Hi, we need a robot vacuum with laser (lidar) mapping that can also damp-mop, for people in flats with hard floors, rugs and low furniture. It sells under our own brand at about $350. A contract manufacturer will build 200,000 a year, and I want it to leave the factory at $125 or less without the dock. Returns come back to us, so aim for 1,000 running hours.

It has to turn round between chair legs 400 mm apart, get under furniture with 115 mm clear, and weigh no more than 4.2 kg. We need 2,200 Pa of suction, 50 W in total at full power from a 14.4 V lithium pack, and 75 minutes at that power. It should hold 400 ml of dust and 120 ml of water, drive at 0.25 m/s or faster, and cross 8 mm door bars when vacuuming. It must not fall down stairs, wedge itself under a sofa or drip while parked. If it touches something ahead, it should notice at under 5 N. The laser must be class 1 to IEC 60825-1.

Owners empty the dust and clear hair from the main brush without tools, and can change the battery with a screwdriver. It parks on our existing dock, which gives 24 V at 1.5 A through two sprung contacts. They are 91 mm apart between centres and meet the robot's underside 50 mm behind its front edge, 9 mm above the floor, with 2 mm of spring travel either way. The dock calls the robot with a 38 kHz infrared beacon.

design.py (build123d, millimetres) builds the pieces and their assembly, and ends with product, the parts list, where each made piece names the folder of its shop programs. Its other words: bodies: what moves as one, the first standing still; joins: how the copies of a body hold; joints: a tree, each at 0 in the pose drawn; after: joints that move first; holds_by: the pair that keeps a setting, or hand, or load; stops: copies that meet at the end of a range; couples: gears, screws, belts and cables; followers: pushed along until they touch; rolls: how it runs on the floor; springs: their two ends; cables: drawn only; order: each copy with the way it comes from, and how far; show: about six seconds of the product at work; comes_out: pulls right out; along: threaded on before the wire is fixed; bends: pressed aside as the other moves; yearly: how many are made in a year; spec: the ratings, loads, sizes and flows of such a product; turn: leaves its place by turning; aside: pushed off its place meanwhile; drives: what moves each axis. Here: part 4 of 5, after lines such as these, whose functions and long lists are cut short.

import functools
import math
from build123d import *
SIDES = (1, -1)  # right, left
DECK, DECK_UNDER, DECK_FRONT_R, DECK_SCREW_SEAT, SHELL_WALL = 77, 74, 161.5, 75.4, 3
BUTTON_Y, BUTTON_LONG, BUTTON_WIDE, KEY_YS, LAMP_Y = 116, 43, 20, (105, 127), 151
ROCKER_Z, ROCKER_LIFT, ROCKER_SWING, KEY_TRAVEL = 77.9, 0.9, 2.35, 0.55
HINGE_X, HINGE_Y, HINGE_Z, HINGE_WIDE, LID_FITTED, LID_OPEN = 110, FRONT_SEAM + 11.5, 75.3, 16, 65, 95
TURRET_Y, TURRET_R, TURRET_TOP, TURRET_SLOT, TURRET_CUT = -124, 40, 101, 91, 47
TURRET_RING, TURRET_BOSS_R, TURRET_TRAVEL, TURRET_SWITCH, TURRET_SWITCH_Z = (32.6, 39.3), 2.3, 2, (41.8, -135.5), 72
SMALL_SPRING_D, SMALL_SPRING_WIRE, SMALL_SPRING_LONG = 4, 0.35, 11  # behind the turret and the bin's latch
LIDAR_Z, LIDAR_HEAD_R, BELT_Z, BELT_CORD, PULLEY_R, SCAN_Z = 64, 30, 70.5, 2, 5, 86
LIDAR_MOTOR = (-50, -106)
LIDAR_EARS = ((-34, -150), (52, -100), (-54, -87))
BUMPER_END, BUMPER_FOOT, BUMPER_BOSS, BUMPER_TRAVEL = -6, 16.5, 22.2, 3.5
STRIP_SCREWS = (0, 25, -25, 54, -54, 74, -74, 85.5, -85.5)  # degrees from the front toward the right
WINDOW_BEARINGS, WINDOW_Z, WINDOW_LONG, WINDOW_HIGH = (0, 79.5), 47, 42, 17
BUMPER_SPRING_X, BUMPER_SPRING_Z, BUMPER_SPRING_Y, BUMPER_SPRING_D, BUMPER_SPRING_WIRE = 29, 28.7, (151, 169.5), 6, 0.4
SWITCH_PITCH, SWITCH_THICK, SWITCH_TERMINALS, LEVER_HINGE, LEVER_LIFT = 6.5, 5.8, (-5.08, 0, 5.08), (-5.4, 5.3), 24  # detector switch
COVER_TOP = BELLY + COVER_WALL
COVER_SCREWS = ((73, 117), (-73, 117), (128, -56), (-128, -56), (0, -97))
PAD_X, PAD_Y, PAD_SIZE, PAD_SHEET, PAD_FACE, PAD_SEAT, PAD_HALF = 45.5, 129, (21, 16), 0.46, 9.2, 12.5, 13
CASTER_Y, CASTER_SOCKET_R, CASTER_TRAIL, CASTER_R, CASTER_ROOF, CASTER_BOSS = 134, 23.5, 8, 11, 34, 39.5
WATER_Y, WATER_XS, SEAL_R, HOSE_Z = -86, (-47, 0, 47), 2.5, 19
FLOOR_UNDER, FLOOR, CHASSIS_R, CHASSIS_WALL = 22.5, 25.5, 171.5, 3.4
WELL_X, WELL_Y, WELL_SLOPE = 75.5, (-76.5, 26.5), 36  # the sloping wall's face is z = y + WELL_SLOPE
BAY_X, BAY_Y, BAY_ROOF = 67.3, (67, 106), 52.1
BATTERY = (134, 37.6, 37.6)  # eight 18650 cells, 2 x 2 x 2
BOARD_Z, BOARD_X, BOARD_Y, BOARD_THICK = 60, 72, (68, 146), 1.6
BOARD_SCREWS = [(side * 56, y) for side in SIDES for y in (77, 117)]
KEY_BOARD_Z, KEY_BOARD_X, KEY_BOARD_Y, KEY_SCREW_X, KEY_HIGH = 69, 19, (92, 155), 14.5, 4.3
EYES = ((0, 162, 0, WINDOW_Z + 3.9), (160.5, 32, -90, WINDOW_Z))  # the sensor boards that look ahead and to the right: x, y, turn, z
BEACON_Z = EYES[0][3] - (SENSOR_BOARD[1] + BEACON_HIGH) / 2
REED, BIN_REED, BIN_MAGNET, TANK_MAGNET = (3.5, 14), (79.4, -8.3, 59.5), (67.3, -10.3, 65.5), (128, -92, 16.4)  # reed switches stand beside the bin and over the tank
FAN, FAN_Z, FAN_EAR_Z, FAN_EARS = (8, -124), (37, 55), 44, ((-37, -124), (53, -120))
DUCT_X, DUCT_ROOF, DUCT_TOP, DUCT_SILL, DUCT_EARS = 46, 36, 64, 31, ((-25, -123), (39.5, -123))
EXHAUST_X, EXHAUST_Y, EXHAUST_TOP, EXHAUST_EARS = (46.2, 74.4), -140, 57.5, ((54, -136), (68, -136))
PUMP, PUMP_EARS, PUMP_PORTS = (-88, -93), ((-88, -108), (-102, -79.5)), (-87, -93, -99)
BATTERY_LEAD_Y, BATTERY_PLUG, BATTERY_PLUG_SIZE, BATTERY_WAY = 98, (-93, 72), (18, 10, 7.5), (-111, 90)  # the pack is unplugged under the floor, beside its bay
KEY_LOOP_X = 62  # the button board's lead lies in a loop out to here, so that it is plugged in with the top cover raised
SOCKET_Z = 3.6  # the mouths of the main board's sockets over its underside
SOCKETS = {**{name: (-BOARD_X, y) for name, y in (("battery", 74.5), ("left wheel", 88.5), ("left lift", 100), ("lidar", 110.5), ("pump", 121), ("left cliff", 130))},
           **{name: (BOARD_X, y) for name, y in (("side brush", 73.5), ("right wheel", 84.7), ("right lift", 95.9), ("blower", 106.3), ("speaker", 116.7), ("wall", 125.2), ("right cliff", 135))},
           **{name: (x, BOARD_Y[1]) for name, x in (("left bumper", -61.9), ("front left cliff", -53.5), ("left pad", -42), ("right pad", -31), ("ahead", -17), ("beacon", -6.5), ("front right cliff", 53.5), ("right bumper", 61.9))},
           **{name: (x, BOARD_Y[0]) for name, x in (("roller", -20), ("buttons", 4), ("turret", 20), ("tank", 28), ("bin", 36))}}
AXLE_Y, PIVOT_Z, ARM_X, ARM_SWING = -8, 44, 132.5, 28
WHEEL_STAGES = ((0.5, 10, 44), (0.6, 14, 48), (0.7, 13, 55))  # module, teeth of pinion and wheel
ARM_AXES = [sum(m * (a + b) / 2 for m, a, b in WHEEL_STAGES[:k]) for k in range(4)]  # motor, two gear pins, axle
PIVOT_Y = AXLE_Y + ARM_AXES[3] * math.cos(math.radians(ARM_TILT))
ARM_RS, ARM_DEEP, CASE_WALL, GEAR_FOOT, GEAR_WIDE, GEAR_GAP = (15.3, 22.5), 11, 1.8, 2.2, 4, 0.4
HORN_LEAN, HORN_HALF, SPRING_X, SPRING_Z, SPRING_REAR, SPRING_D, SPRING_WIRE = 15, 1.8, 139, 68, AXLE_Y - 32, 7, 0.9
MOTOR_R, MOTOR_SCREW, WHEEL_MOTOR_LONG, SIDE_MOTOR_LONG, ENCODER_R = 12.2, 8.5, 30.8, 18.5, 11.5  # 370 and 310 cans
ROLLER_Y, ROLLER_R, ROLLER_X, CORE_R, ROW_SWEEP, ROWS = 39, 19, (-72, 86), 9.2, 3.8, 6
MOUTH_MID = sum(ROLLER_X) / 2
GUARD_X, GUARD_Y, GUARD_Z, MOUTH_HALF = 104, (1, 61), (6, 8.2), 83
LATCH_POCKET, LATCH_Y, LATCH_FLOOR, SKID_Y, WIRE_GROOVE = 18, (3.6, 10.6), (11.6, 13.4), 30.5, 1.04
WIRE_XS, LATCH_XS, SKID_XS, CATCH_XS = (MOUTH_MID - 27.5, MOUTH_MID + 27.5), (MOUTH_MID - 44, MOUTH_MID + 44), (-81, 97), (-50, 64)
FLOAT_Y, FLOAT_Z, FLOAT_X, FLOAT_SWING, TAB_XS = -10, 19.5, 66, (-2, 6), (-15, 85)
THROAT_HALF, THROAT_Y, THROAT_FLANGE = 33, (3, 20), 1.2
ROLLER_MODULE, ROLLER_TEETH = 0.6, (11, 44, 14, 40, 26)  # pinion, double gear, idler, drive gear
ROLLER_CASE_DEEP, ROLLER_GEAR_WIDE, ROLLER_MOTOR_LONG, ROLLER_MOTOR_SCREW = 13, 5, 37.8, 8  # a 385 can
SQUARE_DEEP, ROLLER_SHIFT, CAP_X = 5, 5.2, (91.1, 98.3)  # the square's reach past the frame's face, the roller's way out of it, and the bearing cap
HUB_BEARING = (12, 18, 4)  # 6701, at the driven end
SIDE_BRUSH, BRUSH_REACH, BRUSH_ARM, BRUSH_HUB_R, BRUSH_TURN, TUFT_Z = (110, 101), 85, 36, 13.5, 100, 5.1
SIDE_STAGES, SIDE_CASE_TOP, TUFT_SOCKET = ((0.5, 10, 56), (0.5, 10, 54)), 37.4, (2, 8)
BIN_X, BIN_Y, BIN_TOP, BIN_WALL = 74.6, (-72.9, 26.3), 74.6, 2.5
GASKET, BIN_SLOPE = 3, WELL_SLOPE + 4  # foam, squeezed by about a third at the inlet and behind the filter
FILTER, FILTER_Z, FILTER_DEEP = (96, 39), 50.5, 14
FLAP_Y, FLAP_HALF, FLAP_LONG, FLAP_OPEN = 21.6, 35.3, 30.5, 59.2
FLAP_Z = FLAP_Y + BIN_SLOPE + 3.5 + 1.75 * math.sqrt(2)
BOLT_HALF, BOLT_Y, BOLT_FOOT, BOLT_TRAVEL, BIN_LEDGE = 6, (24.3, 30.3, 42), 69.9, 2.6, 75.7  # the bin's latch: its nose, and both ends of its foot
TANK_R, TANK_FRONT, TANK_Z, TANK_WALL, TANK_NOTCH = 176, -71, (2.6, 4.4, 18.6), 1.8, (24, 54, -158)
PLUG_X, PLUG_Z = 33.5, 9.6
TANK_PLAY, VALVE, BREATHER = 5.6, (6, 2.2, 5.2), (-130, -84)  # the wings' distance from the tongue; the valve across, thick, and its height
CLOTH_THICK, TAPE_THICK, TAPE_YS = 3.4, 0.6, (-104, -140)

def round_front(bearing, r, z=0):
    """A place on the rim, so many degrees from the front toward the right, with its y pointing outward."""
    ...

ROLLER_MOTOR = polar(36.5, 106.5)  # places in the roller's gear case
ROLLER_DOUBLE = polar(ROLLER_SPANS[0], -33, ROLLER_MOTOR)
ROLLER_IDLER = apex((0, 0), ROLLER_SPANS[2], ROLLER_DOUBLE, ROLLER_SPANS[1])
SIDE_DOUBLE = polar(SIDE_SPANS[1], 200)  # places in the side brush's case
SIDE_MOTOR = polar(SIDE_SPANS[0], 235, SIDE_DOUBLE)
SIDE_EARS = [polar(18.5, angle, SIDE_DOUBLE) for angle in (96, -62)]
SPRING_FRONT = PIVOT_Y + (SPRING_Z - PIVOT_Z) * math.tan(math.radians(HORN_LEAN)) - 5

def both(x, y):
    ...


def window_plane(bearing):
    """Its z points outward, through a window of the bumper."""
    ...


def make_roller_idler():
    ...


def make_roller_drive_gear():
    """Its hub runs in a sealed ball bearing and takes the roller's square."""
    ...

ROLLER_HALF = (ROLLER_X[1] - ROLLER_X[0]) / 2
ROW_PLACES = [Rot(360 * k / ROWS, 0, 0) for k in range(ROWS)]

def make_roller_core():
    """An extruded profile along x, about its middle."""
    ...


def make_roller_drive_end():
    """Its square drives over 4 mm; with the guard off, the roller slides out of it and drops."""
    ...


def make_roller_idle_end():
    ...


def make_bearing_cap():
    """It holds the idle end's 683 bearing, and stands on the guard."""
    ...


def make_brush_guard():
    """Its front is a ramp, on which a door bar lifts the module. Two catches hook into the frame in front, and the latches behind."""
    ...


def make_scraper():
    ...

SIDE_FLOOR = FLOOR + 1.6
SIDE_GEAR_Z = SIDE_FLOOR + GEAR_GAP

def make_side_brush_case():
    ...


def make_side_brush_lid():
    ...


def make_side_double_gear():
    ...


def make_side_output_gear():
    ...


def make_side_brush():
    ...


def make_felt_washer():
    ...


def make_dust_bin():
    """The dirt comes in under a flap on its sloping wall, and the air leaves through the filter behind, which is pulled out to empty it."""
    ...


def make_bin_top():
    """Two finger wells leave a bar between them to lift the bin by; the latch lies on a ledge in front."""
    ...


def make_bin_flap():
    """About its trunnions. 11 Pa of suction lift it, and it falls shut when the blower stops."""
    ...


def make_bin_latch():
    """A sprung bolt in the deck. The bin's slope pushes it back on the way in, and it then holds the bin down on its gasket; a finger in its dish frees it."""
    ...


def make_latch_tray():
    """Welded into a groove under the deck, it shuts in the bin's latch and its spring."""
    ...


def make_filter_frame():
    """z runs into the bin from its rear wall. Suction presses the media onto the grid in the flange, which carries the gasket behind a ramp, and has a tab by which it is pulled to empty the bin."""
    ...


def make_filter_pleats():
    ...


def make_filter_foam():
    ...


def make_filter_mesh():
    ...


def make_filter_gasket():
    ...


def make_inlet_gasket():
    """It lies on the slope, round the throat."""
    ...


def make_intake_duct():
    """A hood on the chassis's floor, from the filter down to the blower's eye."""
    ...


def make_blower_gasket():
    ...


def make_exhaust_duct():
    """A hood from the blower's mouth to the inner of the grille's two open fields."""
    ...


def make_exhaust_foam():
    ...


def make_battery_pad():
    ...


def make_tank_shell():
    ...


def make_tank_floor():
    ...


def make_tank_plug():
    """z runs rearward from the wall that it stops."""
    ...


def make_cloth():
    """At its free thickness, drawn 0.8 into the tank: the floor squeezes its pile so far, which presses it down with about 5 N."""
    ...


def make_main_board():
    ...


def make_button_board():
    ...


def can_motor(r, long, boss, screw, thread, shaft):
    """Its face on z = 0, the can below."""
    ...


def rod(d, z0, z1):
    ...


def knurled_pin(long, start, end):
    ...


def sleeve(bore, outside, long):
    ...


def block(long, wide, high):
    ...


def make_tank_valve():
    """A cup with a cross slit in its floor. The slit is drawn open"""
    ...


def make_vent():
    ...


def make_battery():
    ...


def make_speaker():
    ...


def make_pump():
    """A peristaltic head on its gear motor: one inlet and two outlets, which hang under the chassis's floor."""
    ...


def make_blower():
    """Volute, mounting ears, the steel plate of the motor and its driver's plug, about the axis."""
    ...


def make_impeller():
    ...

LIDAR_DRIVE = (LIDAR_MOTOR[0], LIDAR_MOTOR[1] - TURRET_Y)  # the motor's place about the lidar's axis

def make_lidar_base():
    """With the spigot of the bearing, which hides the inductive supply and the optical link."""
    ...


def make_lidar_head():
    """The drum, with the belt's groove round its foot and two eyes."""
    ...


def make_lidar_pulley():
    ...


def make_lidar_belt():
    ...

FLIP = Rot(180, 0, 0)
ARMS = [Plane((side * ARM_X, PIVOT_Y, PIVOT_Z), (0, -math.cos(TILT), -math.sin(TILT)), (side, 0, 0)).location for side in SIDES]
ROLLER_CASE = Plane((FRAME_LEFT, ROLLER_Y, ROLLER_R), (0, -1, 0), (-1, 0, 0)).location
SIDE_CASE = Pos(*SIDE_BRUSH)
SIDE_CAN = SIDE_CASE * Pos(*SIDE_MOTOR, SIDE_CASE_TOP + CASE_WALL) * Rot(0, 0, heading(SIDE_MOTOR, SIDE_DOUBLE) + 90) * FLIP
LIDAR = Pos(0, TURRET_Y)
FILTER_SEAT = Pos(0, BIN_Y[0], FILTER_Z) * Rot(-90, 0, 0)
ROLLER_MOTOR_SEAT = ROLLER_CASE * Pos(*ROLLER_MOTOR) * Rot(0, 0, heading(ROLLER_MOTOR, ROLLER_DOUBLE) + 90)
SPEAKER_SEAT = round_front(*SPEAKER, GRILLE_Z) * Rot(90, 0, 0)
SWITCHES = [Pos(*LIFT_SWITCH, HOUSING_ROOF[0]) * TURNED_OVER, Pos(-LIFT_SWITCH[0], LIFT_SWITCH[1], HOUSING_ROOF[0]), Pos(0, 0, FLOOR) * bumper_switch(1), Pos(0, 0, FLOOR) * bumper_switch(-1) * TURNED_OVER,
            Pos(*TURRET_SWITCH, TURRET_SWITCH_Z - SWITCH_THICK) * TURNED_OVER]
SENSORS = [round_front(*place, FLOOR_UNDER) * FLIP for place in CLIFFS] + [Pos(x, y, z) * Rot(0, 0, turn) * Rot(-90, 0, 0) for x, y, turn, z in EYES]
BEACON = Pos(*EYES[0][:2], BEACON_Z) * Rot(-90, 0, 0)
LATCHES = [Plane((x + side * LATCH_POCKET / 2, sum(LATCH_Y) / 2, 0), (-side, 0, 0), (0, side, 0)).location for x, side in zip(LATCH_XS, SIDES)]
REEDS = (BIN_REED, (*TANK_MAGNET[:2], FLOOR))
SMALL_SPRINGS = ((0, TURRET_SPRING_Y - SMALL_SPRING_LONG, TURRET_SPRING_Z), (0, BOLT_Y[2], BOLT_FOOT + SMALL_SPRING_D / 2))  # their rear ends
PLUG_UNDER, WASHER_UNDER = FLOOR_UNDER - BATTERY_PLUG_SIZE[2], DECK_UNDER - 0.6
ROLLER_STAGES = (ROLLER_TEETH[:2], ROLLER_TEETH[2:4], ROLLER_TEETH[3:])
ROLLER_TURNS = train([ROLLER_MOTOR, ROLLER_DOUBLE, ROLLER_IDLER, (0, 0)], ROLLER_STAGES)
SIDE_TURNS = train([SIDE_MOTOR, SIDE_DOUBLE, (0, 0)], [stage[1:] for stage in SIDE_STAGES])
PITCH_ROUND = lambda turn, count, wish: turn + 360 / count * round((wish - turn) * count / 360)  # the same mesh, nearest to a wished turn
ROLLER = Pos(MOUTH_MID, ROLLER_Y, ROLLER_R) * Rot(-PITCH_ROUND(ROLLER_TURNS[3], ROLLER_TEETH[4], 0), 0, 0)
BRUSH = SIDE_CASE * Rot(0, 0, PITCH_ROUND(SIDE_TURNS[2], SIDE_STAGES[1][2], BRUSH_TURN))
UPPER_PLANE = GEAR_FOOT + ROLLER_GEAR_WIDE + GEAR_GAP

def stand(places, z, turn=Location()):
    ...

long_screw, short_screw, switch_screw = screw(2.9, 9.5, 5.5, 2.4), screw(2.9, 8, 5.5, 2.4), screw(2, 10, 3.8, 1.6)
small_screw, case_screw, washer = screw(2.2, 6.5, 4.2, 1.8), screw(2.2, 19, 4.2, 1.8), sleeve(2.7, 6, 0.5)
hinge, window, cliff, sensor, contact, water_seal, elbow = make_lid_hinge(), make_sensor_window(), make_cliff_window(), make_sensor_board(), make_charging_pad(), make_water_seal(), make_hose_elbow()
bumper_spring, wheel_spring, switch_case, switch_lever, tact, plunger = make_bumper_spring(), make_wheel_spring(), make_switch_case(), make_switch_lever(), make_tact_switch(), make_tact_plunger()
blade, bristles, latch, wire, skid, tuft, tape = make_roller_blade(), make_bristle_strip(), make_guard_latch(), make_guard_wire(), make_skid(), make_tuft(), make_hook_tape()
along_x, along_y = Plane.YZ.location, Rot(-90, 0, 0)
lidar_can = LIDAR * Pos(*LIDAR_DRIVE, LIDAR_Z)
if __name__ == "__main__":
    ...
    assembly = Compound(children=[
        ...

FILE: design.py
        ROLLER_CASE * Pos(*ROLLER_IDLER, UPPER_PLANE) * Rot(0, 0, ROLLER_TURNS[2]) * make_roller_idler(),  # Roller idler-1
        ROLLER_CASE * Pos(0, 0, UPPER_PLANE) * Rot(0, 0, PITCH_ROUND(ROLLER_TURNS[3], ROLLER_TEETH[4], 0)) * make_roller_drive_gear(),  # Roller drive gear-1
        ROLLER_CASE * Pos(0, 0, ROLLER_CASE_DEEP) * sleeve(4, 8, 4),  # Roller bush-1
        ROLLER_CASE * Pos(0, 0, 0.15) * sleeve(HUB_BEARING[0], 14, HUB_BEARING[2]),  # Drive bearing inner-1
        ROLLER_CASE * Pos(0, 0, 0.15) * sleeve(14.1, *HUB_BEARING[1:]),  # Drive bearing outer-1
        ROLLER * make_roller_core(),  # Roller core-1
        *[ROLLER * place * blade for place in ROW_PLACES[::2]],  # Roller blade
        *[ROLLER * place * bristles for place in ROW_PLACES[1::2]],  # Bristle strip
        ROLLER * Pos(-ROLLER_HALF, 0) * Rot(0, 0, 180) * along_x * make_roller_drive_end(),  # Roller drive end-1
        ROLLER * Pos(ROLLER_HALF, 0) * along_x * make_roller_idle_end(),  # Roller idle end-1
        ROLLER * Pos(ROLLER_HALF - 2.5, 0) * along_x * knurled_pin(12, 0.3, 4.3),  # Roller pin-1
        ROLLER * Pos(ROLLER_HALF + 6.1, 0) * along_x * sleeve(3, 4.3, 3),  # Roller bearing inner-1
        ROLLER * Pos(ROLLER_HALF + 6.1, 0) * along_x * sleeve(4.4, 7, 3),  # Roller bearing outer-1
        Pos(CAP_X[0], ROLLER_Y, ROLLER_R) * along_x * make_bearing_cap(),  # Bearing cap-1
        Location() * make_brush_guard(),  # Brush guard-1
        *[place * latch for place in LATCHES],  # Guard latch
        *[Pos(x, ROLLER_Y - 21, GUARD_Z[0] + 0.58) * along_y * wire for x in WIRE_XS],  # Guard wire
        Pos(MOUTH_MID, 0) * along_x * make_scraper(),  # Scraper-1
        *[Pos(x, SKID_Y, GUARD_Z[0] - 0.5) * skid for x in SKID_XS],  # Skid
        SIDE_CASE * make_side_brush_case(),  # Side brush case-1
        SIDE_CASE * make_side_brush_lid(),  # Side brush lid-1
        *[SIDE_CASE * place * case_screw for place in stand(SIDE_EARS, SIDE_CASE_TOP + CASE_WALL)],  # Side case screw
        SIDE_CAN * can_motor(MOTOR_R, SIDE_MOTOR_LONG, 3.2, MOTOR_SCREW, 2, 2),  # Side motor-1
        SIDE_CAN * rod(2, -SIDE_MOTOR_LONG, 7.6),  # Side motor shaft-1
        SIDE_CASE * Pos(*SIDE_DOUBLE, SIDE_GEAR_Z + 2 * GEAR_WIDE + GEAR_GAP) * Rot(0, 0, SIDE_TURNS[1]) * FLIP * make_side_double_gear(),  # Side double gear-1
        BRUSH * Pos(0, 0, SIDE_GEAR_Z) * make_side_output_gear(),  # Side output gear-1
        SIDE_CASE * Pos(0, 0, SIDE_FLOOR - 9.5) * make_felt_washer(),  # Felt washer-1
        BRUSH * make_side_brush(),  # Side brush-1
        *[BRUSH * Rot(0, 0, 120 * k) * Pos(BRUSH_ARM, 0, TUFT_Z) * tuft for k in range(3)],  # Tuft
        BRUSH * Pos(0, 0, 7) * FLIP * long_screw,  # Brush screw-1
        Location() * make_dust_bin(),  # Dust bin-1
        Location() * make_bin_top(),  # Bin top-1
        Pos(MOUTH_MID, FLAP_Y, FLAP_Z) * Rot(45, 0, 0) * make_bin_flap(),  # Bin flap-1
        Location() * make_bin_latch(),  # Bin latch-1
        Location() * make_latch_tray(),  # Latch tray-1
        FILTER_SEAT * make_filter_frame(),  # Filter frame-1
        FILTER_SEAT * Pos(0, 0, FILTER_DEEP - 2) * make_filter_mesh(),  # Filter mesh-1
        FILTER_SEAT * Pos(0, 0, FILTER_DEEP - 5) * make_filter_foam(),  # Filter foam-1
        FILTER_SEAT * make_filter_pleats(),  # Filter pleats-1
        FILTER_SEAT * Pos(0, 0, -1.4 - GASKET) * make_filter_gasket(),  # Filter gasket-1
        Pos(MOUTH_MID, sum(THROAT_Y) / 2, sum(THROAT_Y) / 2 + WELL_SLOPE + THROAT_FLANGE) * Rot(45, 0, 0) * make_inlet_gasket(),  # Inlet gasket-1
        Location() * make_intake_duct(),  # Intake duct-1
        Location() * make_exhaust_duct(),  # Exhaust duct-1
        *[place * small_screw for place in stand([*DUCT_EARS, *EXHAUST_EARS, *PUMP_EARS], FLOOR + 2)],  # Floor screw
        round_front(159.25, 168.5, (FLOOR + EXHAUST_TOP - 2) / 2) * along_y * make_exhaust_foam(),  # Exhaust foam-1
        Pos(*FAN, DUCT_ROOF) * make_blower_gasket(),  # Blower gasket-1
        Pos(*FAN) * make_blower(),  # Blower-1
        Pos(*FAN) * make_impeller(),  # Impeller-1
        *[place * long_screw for place in stand(FAN_EARS, FAN_EAR_Z + 2.5)],  # Blower screw
        LIDAR * make_lidar_base(),  # Lidar base-1
        LIDAR * make_lidar_head(),  # Lidar head-1
        LIDAR * Pos(0, 0, LIDAR_Z + 5) * sleeve(25, 28.8, 7),  # Lidar bearing inner-1
        LIDAR * Pos(0, 0, LIDAR_Z + 5) * sleeve(28.9, 37, 7),  # Lidar bearing outer-1
        lidar_can * can_motor(MOTOR_R, 12.3, 3.2, MOTOR_SCREW, 2, 2),  # Lidar motor-1
        lidar_can * rod(2, -12.3, 8.5),  # Lidar motor shaft-1
        LIDAR * Pos(*LIDAR_DRIVE, BELT_Z) * make_lidar_pulley(),  # Lidar pulley-1
        LIDAR * Pos(0, 0, BELT_Z) * make_lidar_belt(),  # Lidar belt-1
        *[place * long_screw for place in stand(LIDAR_EARS, LIDAR_Z + 2.5)],  # Lidar screw
        Location() * make_pump(),  # Pump-1
        *[Pos(x, WATER_Y) * water_seal for x in WATER_XS],  # Water seal
        *[Pos(x, WATER_Y) * elbow for x in WATER_XS],  # Hose elbow
        Location() * make_tank_shell(),  # Tank shell-1
        Location() * make_tank_floor(),  # Tank floor-1
        Pos(WATER_XS[1], WATER_Y, VALVE[2]) * make_tank_valve(),  # Tank valve-1
        Pos(*BREATHER, TANK_Z[2] - 0.3) * make_vent(),  # Vent-1
        Pos(PLUG_X, TANK_NOTCH[2], PLUG_Z) * Rot(90, 0, 0) * make_tank_plug(),  # Tank plug-1
        *[Pos(0, y) * tape for y in TAPE_YS],  # Hook tape
        Location() * make_cloth(),  # Cloth-1
        Pos(0, sum(BAY_Y) / 2, COVER_TOP + BATTERY[2] / 2) * make_battery(),  # Battery-1
        Pos(0, sum(BAY_Y) / 2, BAY_ROOF - 2) * make_battery_pad(),  # Battery pad-1
        Pos(*BATTERY_PLUG, PLUG_UNDER) * block(*BATTERY_PLUG_SIZE),  # Battery plug-1
        SPEAKER_SEAT * make_speaker(),  # Speaker-1
        Pos(0, 0, BOARD_Z) * make_main_board(),  # Main board-1
        *[place * short_screw for place in stand(BOARD_SCREWS, BOARD_Z + BOARD_THICK)],  # Board screw
        Pos(0, 0, KEY_BOARD_Z) * make_button_board(),  # Button board-1
        *[Pos(0, y, KEY_BOARD_Z + BOARD_THICK) * tact for y in KEY_YS],  # Tact switch
        *[Pos(0, y, KEY_BOARD_Z + BOARD_THICK) * plunger for y in KEY_YS],  # Tact plunger
        *[place * small_screw for place in stand(both(KEY_SCREW_X, BUTTON_Y), KEY_BOARD_Z, FLIP)],  # Button screw
    ])


# The product

WHITE, BLACK, BLUE, DARK, CLEAR_GREY = "#f4f4f6 plastic", "#17181a plastic", "#1f35b0 plastic", "#120d12 plastic", "#cfd0cd plastic"
ROSE, IVORY = "#c98f72 paint", "#e9e6d8 plastic"
UP, DOWN, AHEAD, BEHIND, RIGHT, LEFT = [0, 0, 1], [0, 0, -1], [0, 1, 0], [0, -1, 0], [1, 0, 0], [-1, 0, 0]
LIDAR_UNIT = "triangulation lidar unit with belt and DC motor, 360 degrees, 6 m, 5 V 2 W, class 1"
BLOWER_UNIT = "brushless blower motor with impeller, volute and driver, 14.4 V 30 W 2200 Pa"
WHEEL_CAN = "brushed DC motor 370 with rear shaft, 12 V 6000 rpm, 0.02 N m at stall"
SIDE_CAN_NAME = "brushed DC motor 310, 12 V 5800 rpm, 0.006 N m at stall"
ROLLER_CAN = "brushed DC motor RS-385 with short shaft, 12 V 9500 rpm 12 W, 0.05 N m at stall"
DETECTOR = "detector switch 13 x 6 with hinge lever, closes after 0.8 +-0.3 and has 3 of overtravel, 30 V 0.1 A"
DRIVE_BEARING = "sealed ball bearing 6701-2RS, 12 x 18 x 4"
TACT_SWITCH = "tact switch 6 x 6 x 4.3 with silicone actuator, closes at 0.25 and takes 0.55, 50 mA"


def made(material, finish, *names, **more):
    return {name: {"folder": name.lower().replace(" ", "_"), "material": material, "finish": finish, **more} for name in names}


def unit(bought, material, finish, grams, **more):
    return {"bought": bought, "material": material, "finish": finish, "grams": grams, **more}


def standard(bought, *names):
    return {name: {"bought": bought} for name in names}


def tapped(d, pitch, x):
    return [{"male": False, "d": d, "pitch": pitch, "from": [side * x, 0, 0], "to": [side * x, 0, -3]} for side in SIDES]


def copies(name, first, last=None):
    return [f"{name}-{k}" for k in range(first, (last or first) + 1)]


def spot(place, *at):
    return [round(v, 3) for v in (place * Pos(*at)).position] if at else [round(v, 3) for v in place.position]


def put(names, way=None, travel=60):
    return {"put": [names] if isinstance(names, str) else names, **({"from": way, "travel": travel} if way else {})}


def group(name, *steps):
    return {"group": name, "steps": list(steps)}


def sensor_unit(k, *more):
    return group(f"sensor {k}", put(f"Sensor board-{k}"), put(f"Sensor hood-{k}", outward(SENSORS[k - 1], 0, 0, 1), 10), *more)


def hinge_joint(name, on, at, axis, **more):
    return {"name": name, "type": "hinge", "on": on, "moves": name, "at": at, "axis": axis, **more}


def geared(names, gears, stages):
    """Couples from the output back to the motor; names and gears run from the motor on."""
    return [{"follows": names[k], "drive": names[k + 1], "ratio": -stages[k][-1] / stages[k][-2], "between": [gears[k], gears[k + 1]]} for k in range(len(stages))][::-1]


def lead(d, finish, *corners, ends=("frame", "frame")):
    """A cable along straight runs, bent at each corner with 3.7 diameters' radius or more."""
    points = [Vector(*corner) for corner in corners]
    ways = [(b - a).normalized() for a, b in zip(points, points[1:])]
    through = [(points[0], ways[0])]
    for corner, before, after in zip(points[1:], ways, ways[1:]):
        back = 3.7 * d * math.tan(math.radians(before.get_angle(after)) / 2) + 0.2
        through += [(corner - before * back, before), (corner + after * back, after)]
    through.append((points[-1], ways[-1]))
    bodies = [ends[0]] + ["frame"] * (len(through) - 2) + [ends[1]]
    return {"d": d, "finish": finish, "through": [[body, [round(v, 2) for v in at], [round(v, 3) for v in way]] for body, (at, way) in zip(bodies, through)]}


def pair(d, colour, *corners, to=None, ends=("frame", "frame")):
    """Two leads side by side, a coloured one and the black way back; to: their two terminals, where these lie apart."""
    points = [Vector(*corner) for corner in corners] + ([(Vector(*to[0]) + Vector(*to[1])) / 2] if to else [])
    ways = [(b - a).normalized() for a, b in zip(points, points[1:])]
    aside = ways[0].cross(Vector(*UP)).normalized() * (d / 2 + 0.05)
    shifts = [aside]
    for before, after in zip(ways, ways[1:]):
        mitre = (before + after).normalized()
        shifts.append(aside - before * (aside.dot(mitre) / before.dot(mitre)))
        aside = shifts[-1] - after * shifts[-1].dot(after)
    runs = [[point + shift * side for point, shift in zip(points, [*shifts, aside])] for side in SIDES]
    for run, terminal in zip(runs, sorted(to or [], key=lambda at: -Vector(*at).dot(aside))):
        run[-1] = terminal
    return [lead(d, f"{finish} rubber", *run, ends=ends) for finish, run in zip((colour, "black"), runs)]


def switch_terminals(place):
    return [spot(place, x, -5, SWITCH_THICK / 2) for x in SWITCH_TERMINALS[:2]]

def socket(name, out=0):
    """The mouth of a socket of the main board, or a point so far in front of it."""
    x, y = SOCKETS[name]
    if abs(x) == BOARD_X:
        return x + math.copysign(1, x) * out, y, BOARD_Z + SOCKET_Z
    return x, y + (out if y == BOARD_Y[1] else -out), BOARD_Z + SOCKET_Z


def wheel_module(k):
    """Bodies, joins, joints, order and leads of the right (k = 1) or the left (k = 2) wheel."""
    side, hand, arm = SIDES[k - 1], ("right", "left")[k - 1], ARMS[k - 1]
    one = lambda name: f"{name}-{k}"
    case, cover, out, inward = f"{hand.title()} arm case-1", f"{hand.title()} wheel cover-1", [side, 0, 0], [-side, 0, 0]
    pins, motor_screws, lid_screws = [one("Gear pin"), one("Long gear pin")], copies("Motor screw", 2 * k - 1, 2 * k), copies("Arm screw", 3 * k - 2, 3 * k)
    names = [f"{hand} {name}" for name in ("rotor", "first gear", "second gear", "wheel")]
    encoder_x = side * (ARM_X - WHEEL_MOTOR_LONG - 1.4)
    cliff, behind_switch = spot(SENSORS[k + 1]), spot(SWITCHES[k + 1], -2.5, -14, SWITCH_THICK / 2)
    return {
        "bodies": {f"{hand} arm": [case, one("Arm lid"), one("Wheel motor"), one("Encoder board"), one("Bush"), *pins, *motor_screws, *lid_screws],
                   names[0]: [one("Wheel motor shaft"), one("Motor pinion"), one("Encoder magnet")], names[1]: [one("First gear")], names[2]: [one("Second gear"), one("Gear bush")],
                   names[3]: [one("Axle gear"), one("Wheel hub"), one("Tyre"), one("Hub screw")]},
        "joins": [*[[copy, case, "press"] for copy in (one("Bush"), *pins)], [one("Encoder board"), one("Wheel motor"), "solder"], [one("Motor pinion"), one("Wheel motor shaft"), "press"],
                  [one("Encoder magnet"), one("Wheel motor shaft"), "press"], [one("Tyre"), one("Wheel hub"), "press"], [one("Gear bush"), one("Second gear"), "press"]],
        "joints": [hinge_joint(f"{hand} arm", "frame", spot(arm), RIGHT, range=[0, ARM_SWING], lifted=True), *[hinge_joint(name, f"{hand} arm", spot(arm, x, 0, 0), LEFT) for name, x in zip(names[::-1], ARM_AXES[::-1])]],
        "stops": [{"joint": f"{hand} arm", "at": at, "between": [case, cover]} for at in (0, ARM_SWING)],
        "couples": geared(names, [one(name) for name in ("Motor pinion", "First gear", "Second gear", "Axle gear")], WHEEL_STAGES),
        "followers": [{"joint": f"{hand} lift lever", "between": [one("Switch lever"), case], "toward": -1}],
        "springs": [{"copy": one("Wheel spring"), "from": ["frame", [side * SPRING_X, SPRING_REAR, SPRING_Z]], "to": [f"{hand} arm", [side * SPRING_X, SPRING_FRONT, SPRING_Z]]}],
        "drives": [{"joint": names[3], "by": [one("Wheel motor"), one("Wheel motor shaft")], "rated": 0.17, "peak": 0.9, "speed": 510}],
        "order": [group(f"{hand} motor", put([one("Wheel motor"), one("Wheel motor shaft")]), put(one("Motor pinion"), out, 15), put(one("Encoder board"), inward, 15), put(one("Encoder magnet"), inward, 15)),
                  group(f"{hand} tyre", put(one("Wheel hub")), put(one("Tyre"), out, 30)), group(f"{hand} bushed gear", put(one("Second gear")), put(one("Gear bush"), out, 15)),
                  group(f"{hand} module", put(case), put(one("Bush"), out, 25), put(pins, out, 20), put(f"@{hand} motor", inward, 45), put(motor_screws, out, 20), put(one("First gear"), out, 20),
                        put(one("Axle gear"), out, 35), put(f"@{hand} bushed gear", out, 20), put(one("Arm lid"), out, 20), put(lid_screws, out, 15), put(f"@{hand} tyre", inward, 50), put(one("Hub screw"), inward, 20)),
                  put(f"@{hand} module", UP, 90), put(cover, UP), put(copies("Housing screw", 3 * k - 2, 3 * k), UP, 40), put([one("Switch"), one("Switch lever")], UP, 20), put(one("Switch screw"), UP, 20), put(one("Wheel spring"), UP, 20)],
        "cables": [*pair(1.4, "red", socket(f"{hand} wheel"), socket(f"{hand} wheel", 16), (side * 92, 72, 67.8), (encoder_x, 60, 67.8), (encoder_x, PIVOT_Y, 66), (encoder_x, PIVOT_Y, PIVOT_Z + ENCODER_R - 1), ends=("frame", f"{hand} arm")),
                   *pair(0.8, "yellow", socket(f"{hand} lift"), socket(f"{hand} lift", 19.5), (side * 94.5, 78, 65), (side * 108, 62, 65), (side * 148, 62, 65), (side * 159, 44, 66.4), (side * 162, 20, 66.4), (side * 153, 20, 66.4), to=switch_terminals(SWITCHES[k - 1])),
                   *pair(0.9, "white", socket(f"{hand} cliff"), socket(f"{hand} cliff", 10), (side * 84, 110, 53), (side * 116, 79, 53), (*cliff[:2], 53), cliff),
                   *pair(0.9, "white", socket(f"front {hand} cliff"), (*spot(SENSORS[k - 1])[:2], BOARD_Z + SOCKET_Z), spot(SENSORS[k - 1])),
                   *pair(0.8, "yellow", socket(f"{hand} bumper"), socket(f"{hand} bumper", 5.5), (side * 57, 151.5, 52), (*behind_switch[:2], 52), behind_switch, to=switch_terminals(SWITCHES[k + 1])),
                   lead(1.4, ("red rubber", "black rubber")[k - 1], socket(f"{hand} pad"), socket(f"{hand} pad", 7), (*socket(f"{hand} pad", 7)[:2], 52), (side * PAD_X, PAD_Y, 52), (side * PAD_X, PAD_Y, PAD_FACE + PAD_SHEET))]}


MODULES = [wheel_module(1), wheel_module(2)]
of_wheels = lambda key: MODULES[0][key] + MODULES[1][key]
LEVERS, KEYS = ("right lift lever", "left lift lever", "right bumper lever", "left bumper lever", "turret lever"), ("dock key", "power key")
ROLLER_BODIES, SIDE_BODIES = ["roller rotor", "roller double gear", "roller idler", "roller"], ["side rotor", "side double gear", "side brush"]
ROLLER_ROWS = [f"{('Roller blade', 'Bristle strip')[k % 2]}-{k // 2 + 1}" for k in range(ROWS)]
outward = lambda place, *way: [round(v, 4) for v in (place * Pos(*way)).position - place.position]

product = {
    "name": "Lidar robot vacuum with mop",
    "yearly": 200000,
    "pieces": {
        **made("ABS", WHITE, "Chassis", "Bottom cover", "Top cover", "Front panel", "Rear panel", "Lid", "Lid hinge", "Bumper", "Bumper strip", "Right wheel cover", "Left wheel cover", "Latch tray"),
        **made("ABS", ROSE, "Front trim", "Rear trim"),
        **made("ABS", BLACK, "Right arm case", "Left arm case", "Wheel hub", "Brush frame", "Roller gear lid", "Intake duct", "Exhaust duct", "Guard latch", "Sensor hood", "Bin flap"),
        **made("ABS", BLUE, "Brush guard", "Bin latch", "Roller core", "Roller drive end", "Roller idle end", "Bearing cap", "Side brush case", "Side brush lid"),
        **made("ABS", "clear", "Dust bin", "Bin top"), **made("ABS", CLEAR_GREY, "Tank shell", "Tank floor"),
        **made("PC", "#b9bfc9 plastic", "Button pad"), **made("PC", "#3d7fd9 plastic", "Light guide"), **made("PC", "#dededf plastic", "Turret guard"),
        **made("PC", "#55565a plastic", "Turret base"), **made("PC", DARK, "Sensor window", "Cliff window"),
        **made("acetal (POM)", BLACK, "Caster bowl"), **made("PA6", BLACK, "Caster roller", "Roller gear case"), **made("PBT-GF30", BLACK, "Arm lid"),
        **made("acetal (POM)", IVORY, "First gear", "Axle gear", "Roller double gear", "Roller drive gear", "Side double gear"), **made("PA6", IVORY, "Roller idler", "Side output gear"),
        **made("sintered steel", "steel", "Motor pinion", "Roller pinion", "Second gear"), **made("cold-heading steel C10C", "zinc steel", "Caster stem"),
        **made("stainless steel 304", "stainless steel", "Guard wire"), **made("spring steel", "steel", "Wheel spring", "Bumper spring", "Small spring"),
        **made("aluminium 5052-H32", "aluminium", "Turret cap"), **made("brass C260", "nickel", "Charging pad"),
        **made("rubber NR", "black rubber", "Tyre", "Scraper"), **made("rubber EPDM", "#1f35b0 rubber", "Roller blade"), **made("rubber EPDM", "#c9cacc rubber", "Rub strip"),
        **made("silicone", "black rubber", "Water seal"), **made("rubber EPDM", "black rubber", "Throat seal"), **made("silicone", "#3a3f9c rubber", "Tank plug"),
        **made("TPE", BLUE, "Side brush"), **made("TPE", "#55565a plastic", "Filter frame"),
        **made("foam", "black foam", "Filter foam", "Exhaust foam", "Blower gasket", "Filter gasket", "Inlet gasket", "Battery pad"), **made("felt", "black felt", "Skid", "Felt washer"), **made("fabric", "#8d8a94 fabric", "Cloth"),
        **made("FR4", "green", "Main board", "Button board", "Sensor board", "Beacon board", "Encoder board"),
        **standard("TAPPING 2.9x9.5", "Deck screw", "Cover screw", "Hub screw", "Housing screw", "Brush screw", "Blower screw", "Lidar screw"), **standard("TAPPING 2.9x8", "Board screw"), **standard("TAPPING 2x10", "Switch screw"),
        **standard("ISO7089 M2.5", "Turret washer"), **standard("TAPPING 2.2x6.5", "Turret screw", "Strip screw", "Arm screw", "Floor screw", "Button screw"), **standard("TAPPING 2.2x19", "Roller case screw", "Side case screw"),
        # the motors' screws have a locking patch; the thread-forming ones lock in their own threads, and carry no torque
        **standard("ISO7045 M2x4", "Motor screw"), **standard("ISO7045 M2.5x4", "Roller motor screw"), **standard("BEARING 683", "Roller bearing inner", "Roller bearing outer"),
        **standard("ISO2338 2x12", "Gear pin"), **standard("ISO2338 2x14", "Long gear pin", "Roller gear pin"), **standard("ISO2338 3x24", "Caster axle"), **standard("MAGNET 6x2", "Magnet"),
        "Roller pin": unit("knurled pin 3 x 12, straight knurl at one end", "steel", "zinc steel", 0.7), "Drive bearing inner": unit(DRIVE_BEARING, "steel", "steel", 1.2), "Drive bearing outer": unit(DRIVE_BEARING, "steel", "steel", 1.9),
        "Bush": unit("sintered bronze bush 8 x 12 x 6", "sintered bronze", "bronze", 2.5), "Roller bush": unit("sintered bronze bush 4 x 8 x 4", "sintered bronze", "bronze", 1),
        "Gear bush": unit("sintered bronze bush 2 x 4 x 8", "sintered bronze", "bronze", 0.5),
        "Wheel motor": unit(WHEEL_CAN, "steel", "zinc steel", 52, threads=tapped(2, 0.4, MOTOR_SCREW)), "Wheel motor shaft": unit(WHEEL_CAN, "steel", "steel", 1),
        "Side motor": unit(SIDE_CAN_NAME, "steel", "zinc steel", 29, threads=tapped(2, 0.4, MOTOR_SCREW)), "Side motor shaft": unit(SIDE_CAN_NAME, "steel", "steel", 0.7),
        "Roller motor": unit(ROLLER_CAN, "steel", "zinc steel", 75, threads=tapped(2.5, 0.45, ROLLER_MOTOR_SCREW)), "Roller motor shaft": unit(ROLLER_CAN, "steel", "steel", 1.6),
        "Encoder magnet": unit("plastic-bonded ferrite ring magnet 17 x 2 x 2.2, 14 poles on its face", "ferrite", BLACK, 1.8),
        "Reed switch": unit("reed switch in a case 3.5 x 3.5 x 14 with leads, closes at 1.5 mT, 30 V 0.1 A", "pbt", BLACK, 0.4), "Battery plug": unit("locking plug and socket, wire to wire, 3 poles, 10 A", "PA6", IVORY, 2),
        "Tank valve": unit("silicone cross-slit valve 6 x 2.2, opens at 20 mbar", "silicone", "clear", 0.1), "Vent": unit("self-adhesive ePTFE vent membrane 8 across", "fabric", "white fabric", 0.02),
        "Switch": unit(DETECTOR, "pbt", BLACK, 0.5), "Switch lever": unit(DETECTOR, "stainless steel 301", "stainless steel", 0.1),
        "Tact switch": unit(TACT_SWITCH, "pbt", BLACK, 0.25), "Tact plunger": unit(TACT_SWITCH, "pbt", BLACK, 0.05),
        "Blower": unit(BLOWER_UNIT, "PBT-GF30", BLACK, 135), "Impeller": unit(BLOWER_UNIT, "PBT-GF30", IVORY, 45),
        "Lidar base": unit(LIDAR_UNIT, "PC", BLACK, 55), "Lidar head": unit(LIDAR_UNIT, "PC", BLACK, 80), "Lidar bearing inner": unit(LIDAR_UNIT, "steel", "steel", 8), "Lidar bearing outer": unit(LIDAR_UNIT, "steel", "steel", 14),
        "Lidar motor": unit(LIDAR_UNIT, "steel", "zinc steel", 22), "Lidar motor shaft": unit(LIDAR_UNIT, "steel", "steel", 0.5), "Lidar pulley": unit(LIDAR_UNIT, "acetal (POM)", "#e8531d plastic", 0.5), "Lidar belt": unit(LIDAR_UNIT, "TPU", "#e8731d rubber", 0.9),
        "Pump": unit("peristaltic pump with gear motor, two outlets, 5 V 1 W", "ABS", BLACK, 48), "Hose elbow": unit("barbed hose elbow 2.5 mm", "acetal (POM)", IVORY, 0.2),
        "Battery": unit("lithium-ion battery pack 4S2P 18650, 14.4 V 5200 mAh, with protection board and thermistor", "lithium-ion cells", "#2457c5 plastic", 400),
        "Speaker": unit("mylar loudspeaker 28 across, 8 ohm, 1 W", "steel", "zinc steel", 6),
        "Bristle strip": unit("nylon bristle strip 157.6 x 12, stapled in a backing with a T-foot", "PA6", BLACK, 4, flexible=True), "Tuft": unit("nylon bristle tuft 57 long with barbed anchor wire", "PA6", "#55565a plastic", 0.3, flexible=True),
        "Filter pleats": unit("pleated filter paper pack 92.6 x 35.6 x 9 with felt edge", "paper", "white paper", 4), "Filter mesh": unit("nylon filter mesh 92 x 35", "fabric", "white fabric", 0.4),
        "Hook tape": unit("hook-and-loop tape 16 wide, hooks self-adhesive, loops sewn on", "fabric", "white fabric", 1.5)},
    "bodies": {
        "frame": ["Chassis-1"], **MODULES[0]["bodies"], **MODULES[1]["bodies"], **{name: [f"Switch lever-{k}"] for k, name in enumerate(LEVERS, 1)},
        "rocker": ["Button pad-1"], **{name: [f"Tact plunger-{k}"] for k, name in enumerate(KEYS, 1)},
        "bumper": ["Bumper-1", "Bumper strip-1", "Rub strip-1", "Front trim-1", *copies("Sensor window", 1, 2), *copies("Strip screw", 1, len(STRIP_SCREWS))],
        "lid": ["Lid-1", *copies("Lid hinge", 1, 2), *copies("Magnet", 3, 4)],
        "turret": ["Turret base-1", "Turret guard-1", "Turret cap-1", *copies("Turret screw", 1, 4), *copies("Turret washer", 1, 4)],
        "bin": ["Dust bin-1", "Bin top-1", "Filter frame-1", "Filter mesh-1", "Filter foam-1", "Filter pleats-1", "Filter gasket-1", "Magnet-5"], "bin flap": ["Bin flap-1"], "bin latch": ["Bin latch-1"],
        "caster": ["Caster bowl-1", "Caster axle-1"], "caster roller": ["Caster roller-1"],
        "brush float": ["Brush frame-1", "Roller gear case-1", "Roller gear lid-1", "Roller motor-1", "Roller bush-1", "Drive bearing outer-1", "Roller bearing outer-1", "Bearing cap-1", "Brush guard-1", "Scraper-1",
                        *[copy for name in ("Roller case screw", "Roller motor screw", "Roller gear pin", "Guard latch", "Guard wire", "Skid") for copy in copies(name, 1, 2)]],
        "roller": ["Roller drive gear-1", "Roller core-1", "Roller drive end-1", "Roller idle end-1", "Roller pin-1", "Drive bearing inner-1", "Roller bearing inner-1", *ROLLER_ROWS],
        "roller idler": ["Roller idler-1"], "roller double gear": ["Roller double gear-1"], "roller rotor": ["Roller motor shaft-1", "Roller pinion-1"],
        "side brush": ["Side output gear-1", "Side brush-1", "Brush screw-1", *copies("Tuft", 1, 3)], "side double gear": ["Side double gear-1"], "side rotor": ["Side motor shaft-1", "Motor pinion-3"],
        "lidar": ["Lidar head-1", "Lidar bearing outer-1"], "lidar rotor": ["Lidar motor shaft-1", "Lidar pulley-1"], "impeller": ["Impeller-1"]},
    "joins": [
        *of_wheels("joins"), ["Front panel-1", "Top cover-1", "snap"], ["Rear panel-1", "Top cover-1", "snap"], ["Rear trim-1", "Top cover-1", "glue"], ["Front trim-1", "Bumper-1", "glue"],
        ["Rub strip-1", "Bumper-1", "glue"], ["Turret guard-1", "Turret base-1", "weld"], ["Turret cap-1", "Turret guard-1", "glue"], ["Caster stem-1", "Chassis-1", "snap"], ["Caster axle-1", "Caster bowl-1", "snap"],
        *[[f"{name}-{k}", other, how] for k in (1, 2) for name, other, how in (("Lid hinge", "Lid-1", "weld"), ("Sensor window", "Bumper-1", "glue"), ("Tact switch", "Button board-1", "solder"),
          ("Guard latch", "Brush frame-1", "weld"), ("Roller gear pin", "Roller gear case-1", "press"), ("Guard wire", "Brush guard-1", "glue"), ("Skid", "Brush guard-1", "glue"),
          ("Hook tape", "Tank floor-1", "glue"), ("Hook tape", "Cloth-1", "sew"))],
        *[[copy, "Chassis-1", "glue"] for copy in (*copies("Sensor board", 5, 6), *copies("Charging pad", 1, 2), *copies("Reed switch", 1, 2), "Beacon board-1", "Battery plug-1", "Throat seal-1", "Speaker-1", "Battery pad-1")],
        *[[copy, "Chassis-1", "press"] for copy in (*copies("Cliff window", 1, 4), *copies("Hose elbow", 1, 3))], *[[f"Sensor hood-{k}", f"Sensor board-{k}", "glue"] for k in range(1, len(SENSORS) + 1)],
        *[[f"Magnet-{k}", f"{other}-1", "glue"] for k, other in enumerate(("Top cover", "Top cover", "Lid", "Lid", "Bin top", "Tank shell"), 1)], ["Latch tray-1", "Top cover-1", "weld"],
        ["Inlet gasket-1", "Throat seal-1", "glue"], ["Filter gasket-1", "Filter frame-1", "glue"], ["Drive bearing outer-1", "Roller gear case-1", "press"], ["Drive bearing inner-1", "Roller drive gear-1", "press"],
        *[["Brush guard-1", other, "snap"] for other in ("Brush frame-1", *copies("Guard latch", 1, 2))], ["Scraper-1", "Brush guard-1", "glue"], ["Roller bush-1", "Roller gear lid-1", "press"], ["Roller pinion-1", "Roller motor shaft-1", "press"],
        ["Roller drive end-1", "Roller core-1", "glue"], ["Roller idle end-1", "Roller core-1", "glue"], ["Roller pin-1", "Roller idle end-1", "press"], ["Roller bearing inner-1", "Roller pin-1", "press"],
        ["Roller bearing outer-1", "Bearing cap-1", "press"],
        ["Bush-3", "Side brush case-1", "press"], ["Long gear pin-3", "Side brush case-1", "press"], ["Motor pinion-3", "Side motor shaft-1", "press"], ["Felt washer-1", "Side brush case-1", "glue"],
        *[[copy, "Side brush-1", "press"] for copy in copies("Tuft", 1, 3)],
        ["Bin top-1", "Dust bin-1", "weld"], ["Filter frame-1", "Dust bin-1", "press"], ["Filter pleats-1", "Filter frame-1", "glue"], ["Filter foam-1", "Filter frame-1", "press"], ["Filter mesh-1", "Filter foam-1", "glue"],
        ["Exhaust foam-1", "Exhaust duct-1", "glue"], ["Blower gasket-1", "Intake duct-1", "glue"],
        *[[f"Water seal-{k}", f"Hose elbow-{k}", "press"] for k in (1, 2, 3)], ["Tank valve-1", "Tank shell-1", "press"], ["Vent-1", "Tank shell-1", "glue"],
        ["Tank floor-1", "Tank shell-1", "weld"], ["Tank plug-1", "Tank shell-1", "press"], ["Tank shell-1", "Bottom cover-1", "snap"]],  # the tank also slides off rearward to be filled
    "joints": [
        *of_wheels("joints"),
        {"name": "bumper", "type": "slide", "on": "frame", "moves": "bumper", "at": [0, 0, FLOOR], "axis": BEHIND, "range": [0, BUMPER_TRAVEL]},  # it also floats 2 to each side and slews, and so works one switch alone
        {"name": "turret", "type": "slide", "on": "frame", "moves": "turret", "at": [0, TURRET_Y, DECK], "axis": BEHIND, "range": [0, TURRET_TRAVEL]},
        *[hinge_joint(name, "frame", spot(place, *LEVER_HINGE, SWITCH_THICK / 2), outward(place, 0, 0, -1), range=[0, LEVER_LIFT - 1]) for name, place in zip(LEVERS, SWITCHES)],
        hinge_joint("rocker", "frame", [0, BUTTON_Y, ROCKER_Z], RIGHT, range=[-ROCKER_SWING, ROCKER_SWING], holds_by="hand"),  # the springs inside the two keys centre it
        *[{"name": name, "type": "slide", "on": "frame", "moves": name, "at": [0, y, KEY_BOARD_Z + BOARD_THICK + 3], "axis": DOWN, "range": [0, KEY_TRAVEL]} for name, y in zip(KEYS, KEY_YS)],
        hinge_joint("lid", "frame", [0, HINGE_Y, HINGE_Z], LEFT, range=[0, LID_OPEN], holds_by="hand"),
        {"name": "bin", "type": "slide", "on": "frame", "moves": "bin", "at": [0, -25, BIN_TOP], "axis": UP, "range": [0, 70], "comes_out": True, "holds_by": ["Bin latch-1", "Bin top-1"], "after": {"lid": LID_OPEN, "bin latch": BOLT_TRAVEL}},
        {"name": "bin latch", "type": "slide", "on": "frame", "moves": "bin latch", "at": [0, BOLT_Y[1], DECK_UNDER], "axis": AHEAD, "range": [0, BOLT_TRAVEL]},
        hinge_joint("bin flap", "bin", [MOUTH_MID, FLAP_Y, FLAP_Z], LEFT, range=[0, FLAP_OPEN], holds_by="load"),
        hinge_joint("caster", "frame", [0, CASTER_Y, CASTER_ROOF], UP), hinge_joint("caster roller", "caster", [0, CASTER_Y - CASTER_TRAIL, CASTER_R], LEFT),
        hinge_joint("brush float", "frame", [0, FLOAT_Y, FLOAT_Z], RIGHT, range=list(FLOAT_SWING), holds_by="load", lifted=True),
        *[hinge_joint(name, "brush float", spot(ROLLER_CASE, *at, 0), LEFT) for name, at in zip(ROLLER_BODIES[::-1], ((0, 0), ROLLER_IDLER, ROLLER_DOUBLE, ROLLER_MOTOR))],
        *[hinge_joint(name, "frame", spot(SIDE_CASE, *at, SIDE_GEAR_Z), UP) for name, at in zip(SIDE_BODIES[::-1], ((0, 0), SIDE_DOUBLE, SIDE_MOTOR))],
        hinge_joint("lidar", "frame", [0, TURRET_Y, BELT_Z], UP), hinge_joint("lidar rotor", "frame", [*LIDAR_MOTOR, BELT_Z], UP), hinge_joint("impeller", "frame", [*FAN, FAN_Z[1]], UP)],
    "stops": [
        *of_wheels("stops"), {"joint": "bumper", "at": 0, "between": ["Bumper strip-1", "Chassis-1"]}, {"joint": "bumper", "at": BUMPER_TRAVEL, "between": ["Bumper-1", "Chassis-1"]},
        {"joint": "bin", "at": 0, "between": ["Dust bin-1", "Chassis-1"]}, {"joint": "lid", "at": 0, "between": ["Lid-1", "Top cover-1"]}, {"joint": "lid", "at": LID_OPEN, "between": ["Lid hinge-1", "Top cover-1"]},
        *[{"joint": "rocker", "at": way * ROCKER_SWING, "between": ["Button pad-1", "Top cover-1"]} for way in SIDES],
        *[{"joint": "turret", "at": at, "between": ["Turret base-1", "Top cover-1"]} for at in (0, TURRET_TRAVEL)], *[{"joint": "bin latch", "at": at, "between": ["Bin latch-1", "Latch tray-1"]} for at in (0, BOLT_TRAVEL)],
        {"joint": "bin flap", "at": 0, "between": ["Bin flap-1", "Dust bin-1"]}, {"joint": "bin flap", "at": FLAP_OPEN, "between": ["Bin flap-1", "Bin top-1"]},
        *[{"joint": "brush float", "at": at, "between": ["Brush frame-1", other]} for at, other in zip(FLOAT_SWING, ("Bottom cover-1", "Chassis-1"))]],
    "couples": [
        *of_wheels("couples"), *geared(ROLLER_BODIES, ["Roller pinion-1", "Roller double gear-1", "Roller idler-1", "Roller drive gear-1"], ROLLER_STAGES),
        *geared(SIDE_BODIES, ["Motor pinion-3", "Side double gear-1", "Side output gear-1"], SIDE_STAGES),
        {"follows": "lidar rotor", "drive": "lidar", "between": ["Lidar pulley-1", "Lidar head-1"], "belt": "Lidar belt-1"}],
    "followers": [*of_wheels("followers"), *[{"joint": LEVERS[k], "between": [f"Switch lever-{k + 1}", other], "toward": -1} for k, other in enumerate(("Bumper-1", "Bumper-1", "Turret base-1"), 2)],
                  *[{"joint": name, "between": [f"Tact plunger-{k}", "Button pad-1"], "toward": -1} for k, name in enumerate(KEYS, 1)]],
    "bends": [["Throat seal-1", "Brush frame-1"], ["Inlet gasket-1", "Dust bin-1"], *[["Filter gasket-1", other] for other in ("Intake duct-1", "Chassis-1", "Top cover-1")],
              *[[tuft, other] for tuft in copies("Tuft", 1, 3) for other in ("Scraper-1", *ROLLER_ROWS)]],
    "springs": [*of_wheels("springs"), *[{"copy": f"Bumper spring-{k}", "from": ["frame", [side * BUMPER_SPRING_X, BUMPER_SPRING_Y[0], BUMPER_SPRING_Z]], "to": ["bumper", [side * BUMPER_SPRING_X, BUMPER_SPRING_Y[1], BUMPER_SPRING_Z]]} for k, side in enumerate(SIDES, 1)],
                *[{"copy": f"Small spring-{k}", "from": [rear, [x, y, z]], "to": [front, [x, y + SMALL_SPRING_LONG, z]]} for k, (x, y, z), (rear, front) in zip((1, 2), SMALL_SPRINGS, (("frame", "turret"), ("bin latch", "frame")))]],
    "drives": [
        *of_wheels("drives"), {"joint": "roller", "by": ["Roller motor-1", "Roller motor shaft-1"], "rated": 0.05, "peak": 0.3, "speed": 6600},
        {"joint": "side brush", "by": ["Side motor-1", "Side motor shaft-1"], "rated": 0.028, "peak": 0.14, "speed": 960},
        {"joint": "lidar", "by": ["Lidar motor-1", "Lidar motor shaft-1"], "rated": 0.003, "peak": 0.017, "speed": 1980},
        {"joint": "impeller", "by": ["Blower-1", "Impeller-1"], "rated": 0.012, "peak": 0.025, "speed": 102000}],
    "rolls": {"along": AHEAD, "wheels": [["right wheel", "Tyre-1"], ["left wheel", "Tyre-2"], ["caster roller", "Caster roller-1"]]},
    # Rails. Pack, 14.4 V (16.8 full), behind a 10 A fuse and the main switch, which the power key or the dock turns on and the processor holds on: wheel bridges (limited to 1.3 A each),
    # roller switch (5.8 A at stall, on a 10 A plug, cut off by its shunt, and by a 2 A resettable fuse if that fails), side brush switch (0.5 A), blower (2.5 A, on a 3 A plug).
    # 5 V, 2 A from a step-down converter: lidar (behind a switch of its own), pump, loudspeaker's amplifier. 3.3 V, 0.6 A from a regulator: both processors, gyroscope, encoders, sensors, buttons.
    # Dock, 24 V 1.5 A, through the pads and the charger. Each motor, encoder, switch and sensor has its own keyed socket on the main board and the lead of that name.
    # There is no stop button and no brake: the power key, the lift switches and the watchdog take the drive from the bridges and switches.
    "cables": [
        *of_wheels("cables"),
        *pair(1.8, "red", (-BATTERY[0] / 2, BATTERY_LEAD_Y, 17.5), (-76, BATTERY_LEAD_Y, 17.5), (-76, BATTERY_PLUG[1], 18.5), (BATTERY_PLUG[0] + BATTERY_PLUG_SIZE[0] / 2, BATTERY_PLUG[1], 18.5)),
        *pair(1.8, "red", (BATTERY_PLUG[0] - BATTERY_PLUG_SIZE[0] / 2, BATTERY_PLUG[1], 18.5), (BATTERY_WAY[0], BATTERY_PLUG[1], 18.5), (*BATTERY_WAY, 18.5), (*BATTERY_WAY, 38), (-96, 78, 48), socket("battery", 17), socket("battery", -3)),
        *pair(1.2, "red", socket("lidar"), socket("lidar", 22), (-93.4, 71.5, 70.8), (-103.4, 60, 70.8), (-103.4, -20, 70.5), (-101, -104, 68), (LIDAR_MOTOR[0] - 13, LIDAR_MOTOR[1], LIDAR_Z + 2)),
        *pair(1, "blue", socket("pump"), socket("pump", 7), (-91, 105, 69), (-91, 80, 69), (-99.5, 63, 72.6), (-99.5, -60, 71), (*PUMP, 62), (*PUMP, 46)),
        *pair(1.4, "red", socket("blower", -3), socket("blower", 22), (93.4, 71.5, 70.8), (103.4, 60, 70.8), (103.4, -60, 70), (66, -104, 59), (48, FAN[1] + 4.5, 59), (FAN[0] + 16, FAN[1] + 4.5, 59)),
        *pair(0.8, "blue", socket("speaker"), socket("speaker", 7), (90, 105, 69.2), (90, 80, 69.2), (99.5, 58, 71), (99.5, -95, 71), spot(SPEAKER_SEAT, 0, 0, 22), to=[spot(SPEAKER_SEAT, *at, 3) for at in both(10, 0)]),
        *pair(0.8, "yellow", socket("turret"), socket("turret", 14), (60, 44, 72.6), (99.5, 20, 72.6), (99.5, -60, 72.6), (92, -82, 69), (70, -140, 69), (55, -150, 69), spot(SWITCHES[4], -2.5, -14, SWITCH_THICK / 2), to=switch_terminals(SWITCHES[4])),
        *pair(0.8, "yellow", socket("tank"), socket("tank", 11), (62, 48, 69.4), (99.5, 24, 69.4), (99.5, -52, 69.4), (104, -66, 64), (*REEDS[1][:2], 56), (*REEDS[1][:2], FLOOR + REED[1])),
        *pair(0.8, "yellow", socket("bin"), socket("bin", 8), (86, 44, 58), (87, BIN_REED[1], 53), (*BIN_REED[:2], 53), BIN_REED),
        *pair(1, "red", socket("side brush"), socket("side brush", 4), (*spot(SIDE_CAN)[:2], 71), to=[spot(SIDE_CAN, *at, -SIDE_MOTOR_LONG - 2.5) for at in both(MOTOR_SCREW, 0)]),
        *pair(1.6, "red", socket("roller"), socket("roller", 6), (-20, 50, 55), to=[spot(ROLLER_MOTOR_SEAT, *at, -ROLLER_MOTOR_LONG - 2.5) for at in both(ROLLER_MOTOR_SCREW, 0)], ends=("frame", "brush float")),
        *pair(0.9, "white", socket("wall"), socket("wall", 6), (82, 108, 50.5), (114, 78, 50.5), (147, 69.5, 50.5), (153, 63, 50.5), (154.5, EYES[1][1], WINDOW_Z), spot(SENSORS[5])),
        *pair(0.9, "white", socket("ahead"), socket("ahead", 9), (0, 155, EYES[0][3] + 1), spot(SENSORS[4])),
        *pair(0.9, "white", socket("beacon"), socket("beacon", 5), (*socket("beacon", 5)[:2], BEACON_Z), spot(BEACON, -7.5, 0, 0)),
        *pair(1, "white", socket("buttons"), socket("buttons", 8), (SOCKETS["buttons"][0], BOARD_Y[0] - 8, 72.2), (KEY_LOOP_X, BOARD_Y[0] - 8, 72.2), (KEY_LOOP_X, 80, 72.2), (0, 80, 72.2), (0, KEY_BOARD_Y[0], 72.2)),
        lead(3.4, "clear", (PUMP[0] + 15, PUMP_PORTS[0], HOSE_Z), (WATER_XS[0] - 8, WATER_Y, HOSE_Z)),
        lead(3.4, "clear", (PUMP[0] + 15, PUMP_PORTS[1], HOSE_Z), (-36, PUMP_PORTS[1], HOSE_Z), (-18, WATER_Y, HOSE_Z), (WATER_XS[1] - 8, WATER_Y, HOSE_Z)),
        lead(3.4, "clear", (PUMP[0] + 15, PUMP_PORTS[2], HOSE_Z), (-36, PUMP_PORTS[2], HOSE_Z), (-14, -106, HOSE_Z), (10, -106, HOSE_Z), (27, WATER_Y, HOSE_Z), (WATER_XS[2] - 8, WATER_Y, HOSE_Z))],
    "order": [
        put("Chassis-1"),
        *[put([f"Switch-{k}", f"Switch lever-{k}"], UP) for k in (3, 4)], put(copies("Switch screw", 3, 4), UP), put(copies("Bumper spring", 1, 2), UP), put(copies("Reed switch", 1, 2), UP), put("Beacon board-1", UP, 45),
        *[step for k in (5, 6) for step in (sensor_unit(k), put(f"@sensor {k}", UP, 40))],
        *of_wheels("order"),
        group("side motor", put("Side brush lid-1"), put(["Side motor-1", "Side motor shaft-1"], UP, 20), put(copies("Motor screw", 5, 6), DOWN, 15), put("Motor pinion-3", DOWN, 15)),
        group("side drive", put("Side brush case-1"), put("Bush-3", UP, 30), put("Long gear pin-3", UP, 20), put("Side output gear-1", UP, 35), put("Side double gear-1", UP, 20), put("Felt washer-1", DOWN, 20)),
        put("@side drive", UP, 75), put("@side motor", UP), put(copies("Side case screw", 1, 2), UP),
        put("Intake duct-1", UP), group("exhaust", put("Exhaust duct-1"), put("Exhaust foam-1", DOWN, 45)), put("@exhaust", UP), put("Pump-1", UP, 70), put(copies("Floor screw", 1, 6), UP),
        put("Blower gasket-1", UP, 45), put(["Blower-1", "Impeller-1"], UP, 45), put(copies("Blower screw", 1, 2), UP, 45),
        put([f"Lidar {name}-1" for name in ("base", "head", "bearing inner", "bearing outer", "motor", "motor shaft", "pulley", "belt")], UP, 40), put(copies("Lidar screw", 1, 3), UP, 45),
        put("Speaker-1", UP), put("Throat seal-1", UP), put("Inlet gasket-1", UP), put("Main board-1", UP, 25), put(copies("Board screw", 1, 4), UP, 25),
        # the chassis is turned over: all that follows lies or sticks in it, and hoses and leads are plugged in the open, before the bare cover goes on
        *[step for k in (1, 2, 3, 4) for step in (sensor_unit(k, put(f"Cliff window-{k}", DOWN, 15)), put(f"@sensor {k}", DOWN, 25))],
        put(copies("Charging pad", 1, 2), DOWN, 20), put(copies("Hose elbow", 1, 3), DOWN, 25), put(copies("Water seal", 1, 3), DOWN, 15),
        group("roller", put("Roller core-1"), put(ROLLER_ROWS, RIGHT, 165), put("Roller drive end-1", LEFT, 20), put("Roller idle end-1", RIGHT, 20),
              put("Roller pin-1", RIGHT, 20), put(["Roller bearing inner-1", "Roller bearing outer-1"], RIGHT, 15), put("Bearing cap-1", RIGHT, 15)),
        group("roller drive", put("Roller gear case-1"), put(["Drive bearing inner-1", "Drive bearing outer-1"], RIGHT, 15), put(["Roller motor-1", "Roller motor shaft-1"], RIGHT, 20), put(copies("Roller motor screw", 1, 2), LEFT, 20),
              put("Roller pinion-1", LEFT, 20), put(copies("Roller gear pin", 1, 2), LEFT, 20), put("Roller double gear-1", LEFT, 20), put("Roller drive gear-1", LEFT, 20), put("Roller idler-1", LEFT, 20)),
        group("roller lid", put("Roller gear lid-1"), put("Roller bush-1", RIGHT, 15)),
        group("brush", put("Brush frame-1"), put(copies("Guard latch", 1, 2), UP, 40), put("@roller drive", LEFT, 50), put("@roller lid", LEFT, 20), put(copies("Roller case screw", 1, 2), LEFT, 30),
              {"put": ["@roller"], "path": [[ROLLER_SHIFT, 0, 0], [0, 0, -45]]}),
        put("@brush", DOWN, 80), put("Battery pad-1", DOWN, 50), put("Battery plug-1", DOWN, 20), put("Battery-1", DOWN, 50),
        put("Bottom cover-1", DOWN, 40), put(copies("Cover screw", 1, len(COVER_SCREWS)), DOWN, 35),
        group("guard", put("Brush guard-1"), put(copies("Guard wire", 1, 2), DOWN, 10), put("Scraper-1", DOWN, 10), put(copies("Skid", 1, 2), DOWN, 10)),
        put("@guard", DOWN, 30),  # its front catches are hooked in first, and it is then swung shut

        group("caster roller", put("Caster roller-1"), put("Caster axle-1", RIGHT, 30)), group("caster", put("Caster bowl-1"), put("Caster stem-1", DOWN, 45), put("@caster roller", DOWN, 25)), put("@caster", DOWN, 50),
        group("bumper", put("Bumper-1"), *[put(f"Sensor window-{k}", outward(window_plane(bearing), 0, 0, 1), 10) for k, bearing in enumerate(WINDOW_BEARINGS, 1)], put("Rub strip-1", AHEAD, 120), put("Front trim-1", UP, 15)),
        put("@bumper", AHEAD, 200), put("Bumper strip-1", DOWN, 30), put(copies("Strip screw", 1, len(STRIP_SCREWS)), DOWN, 25),
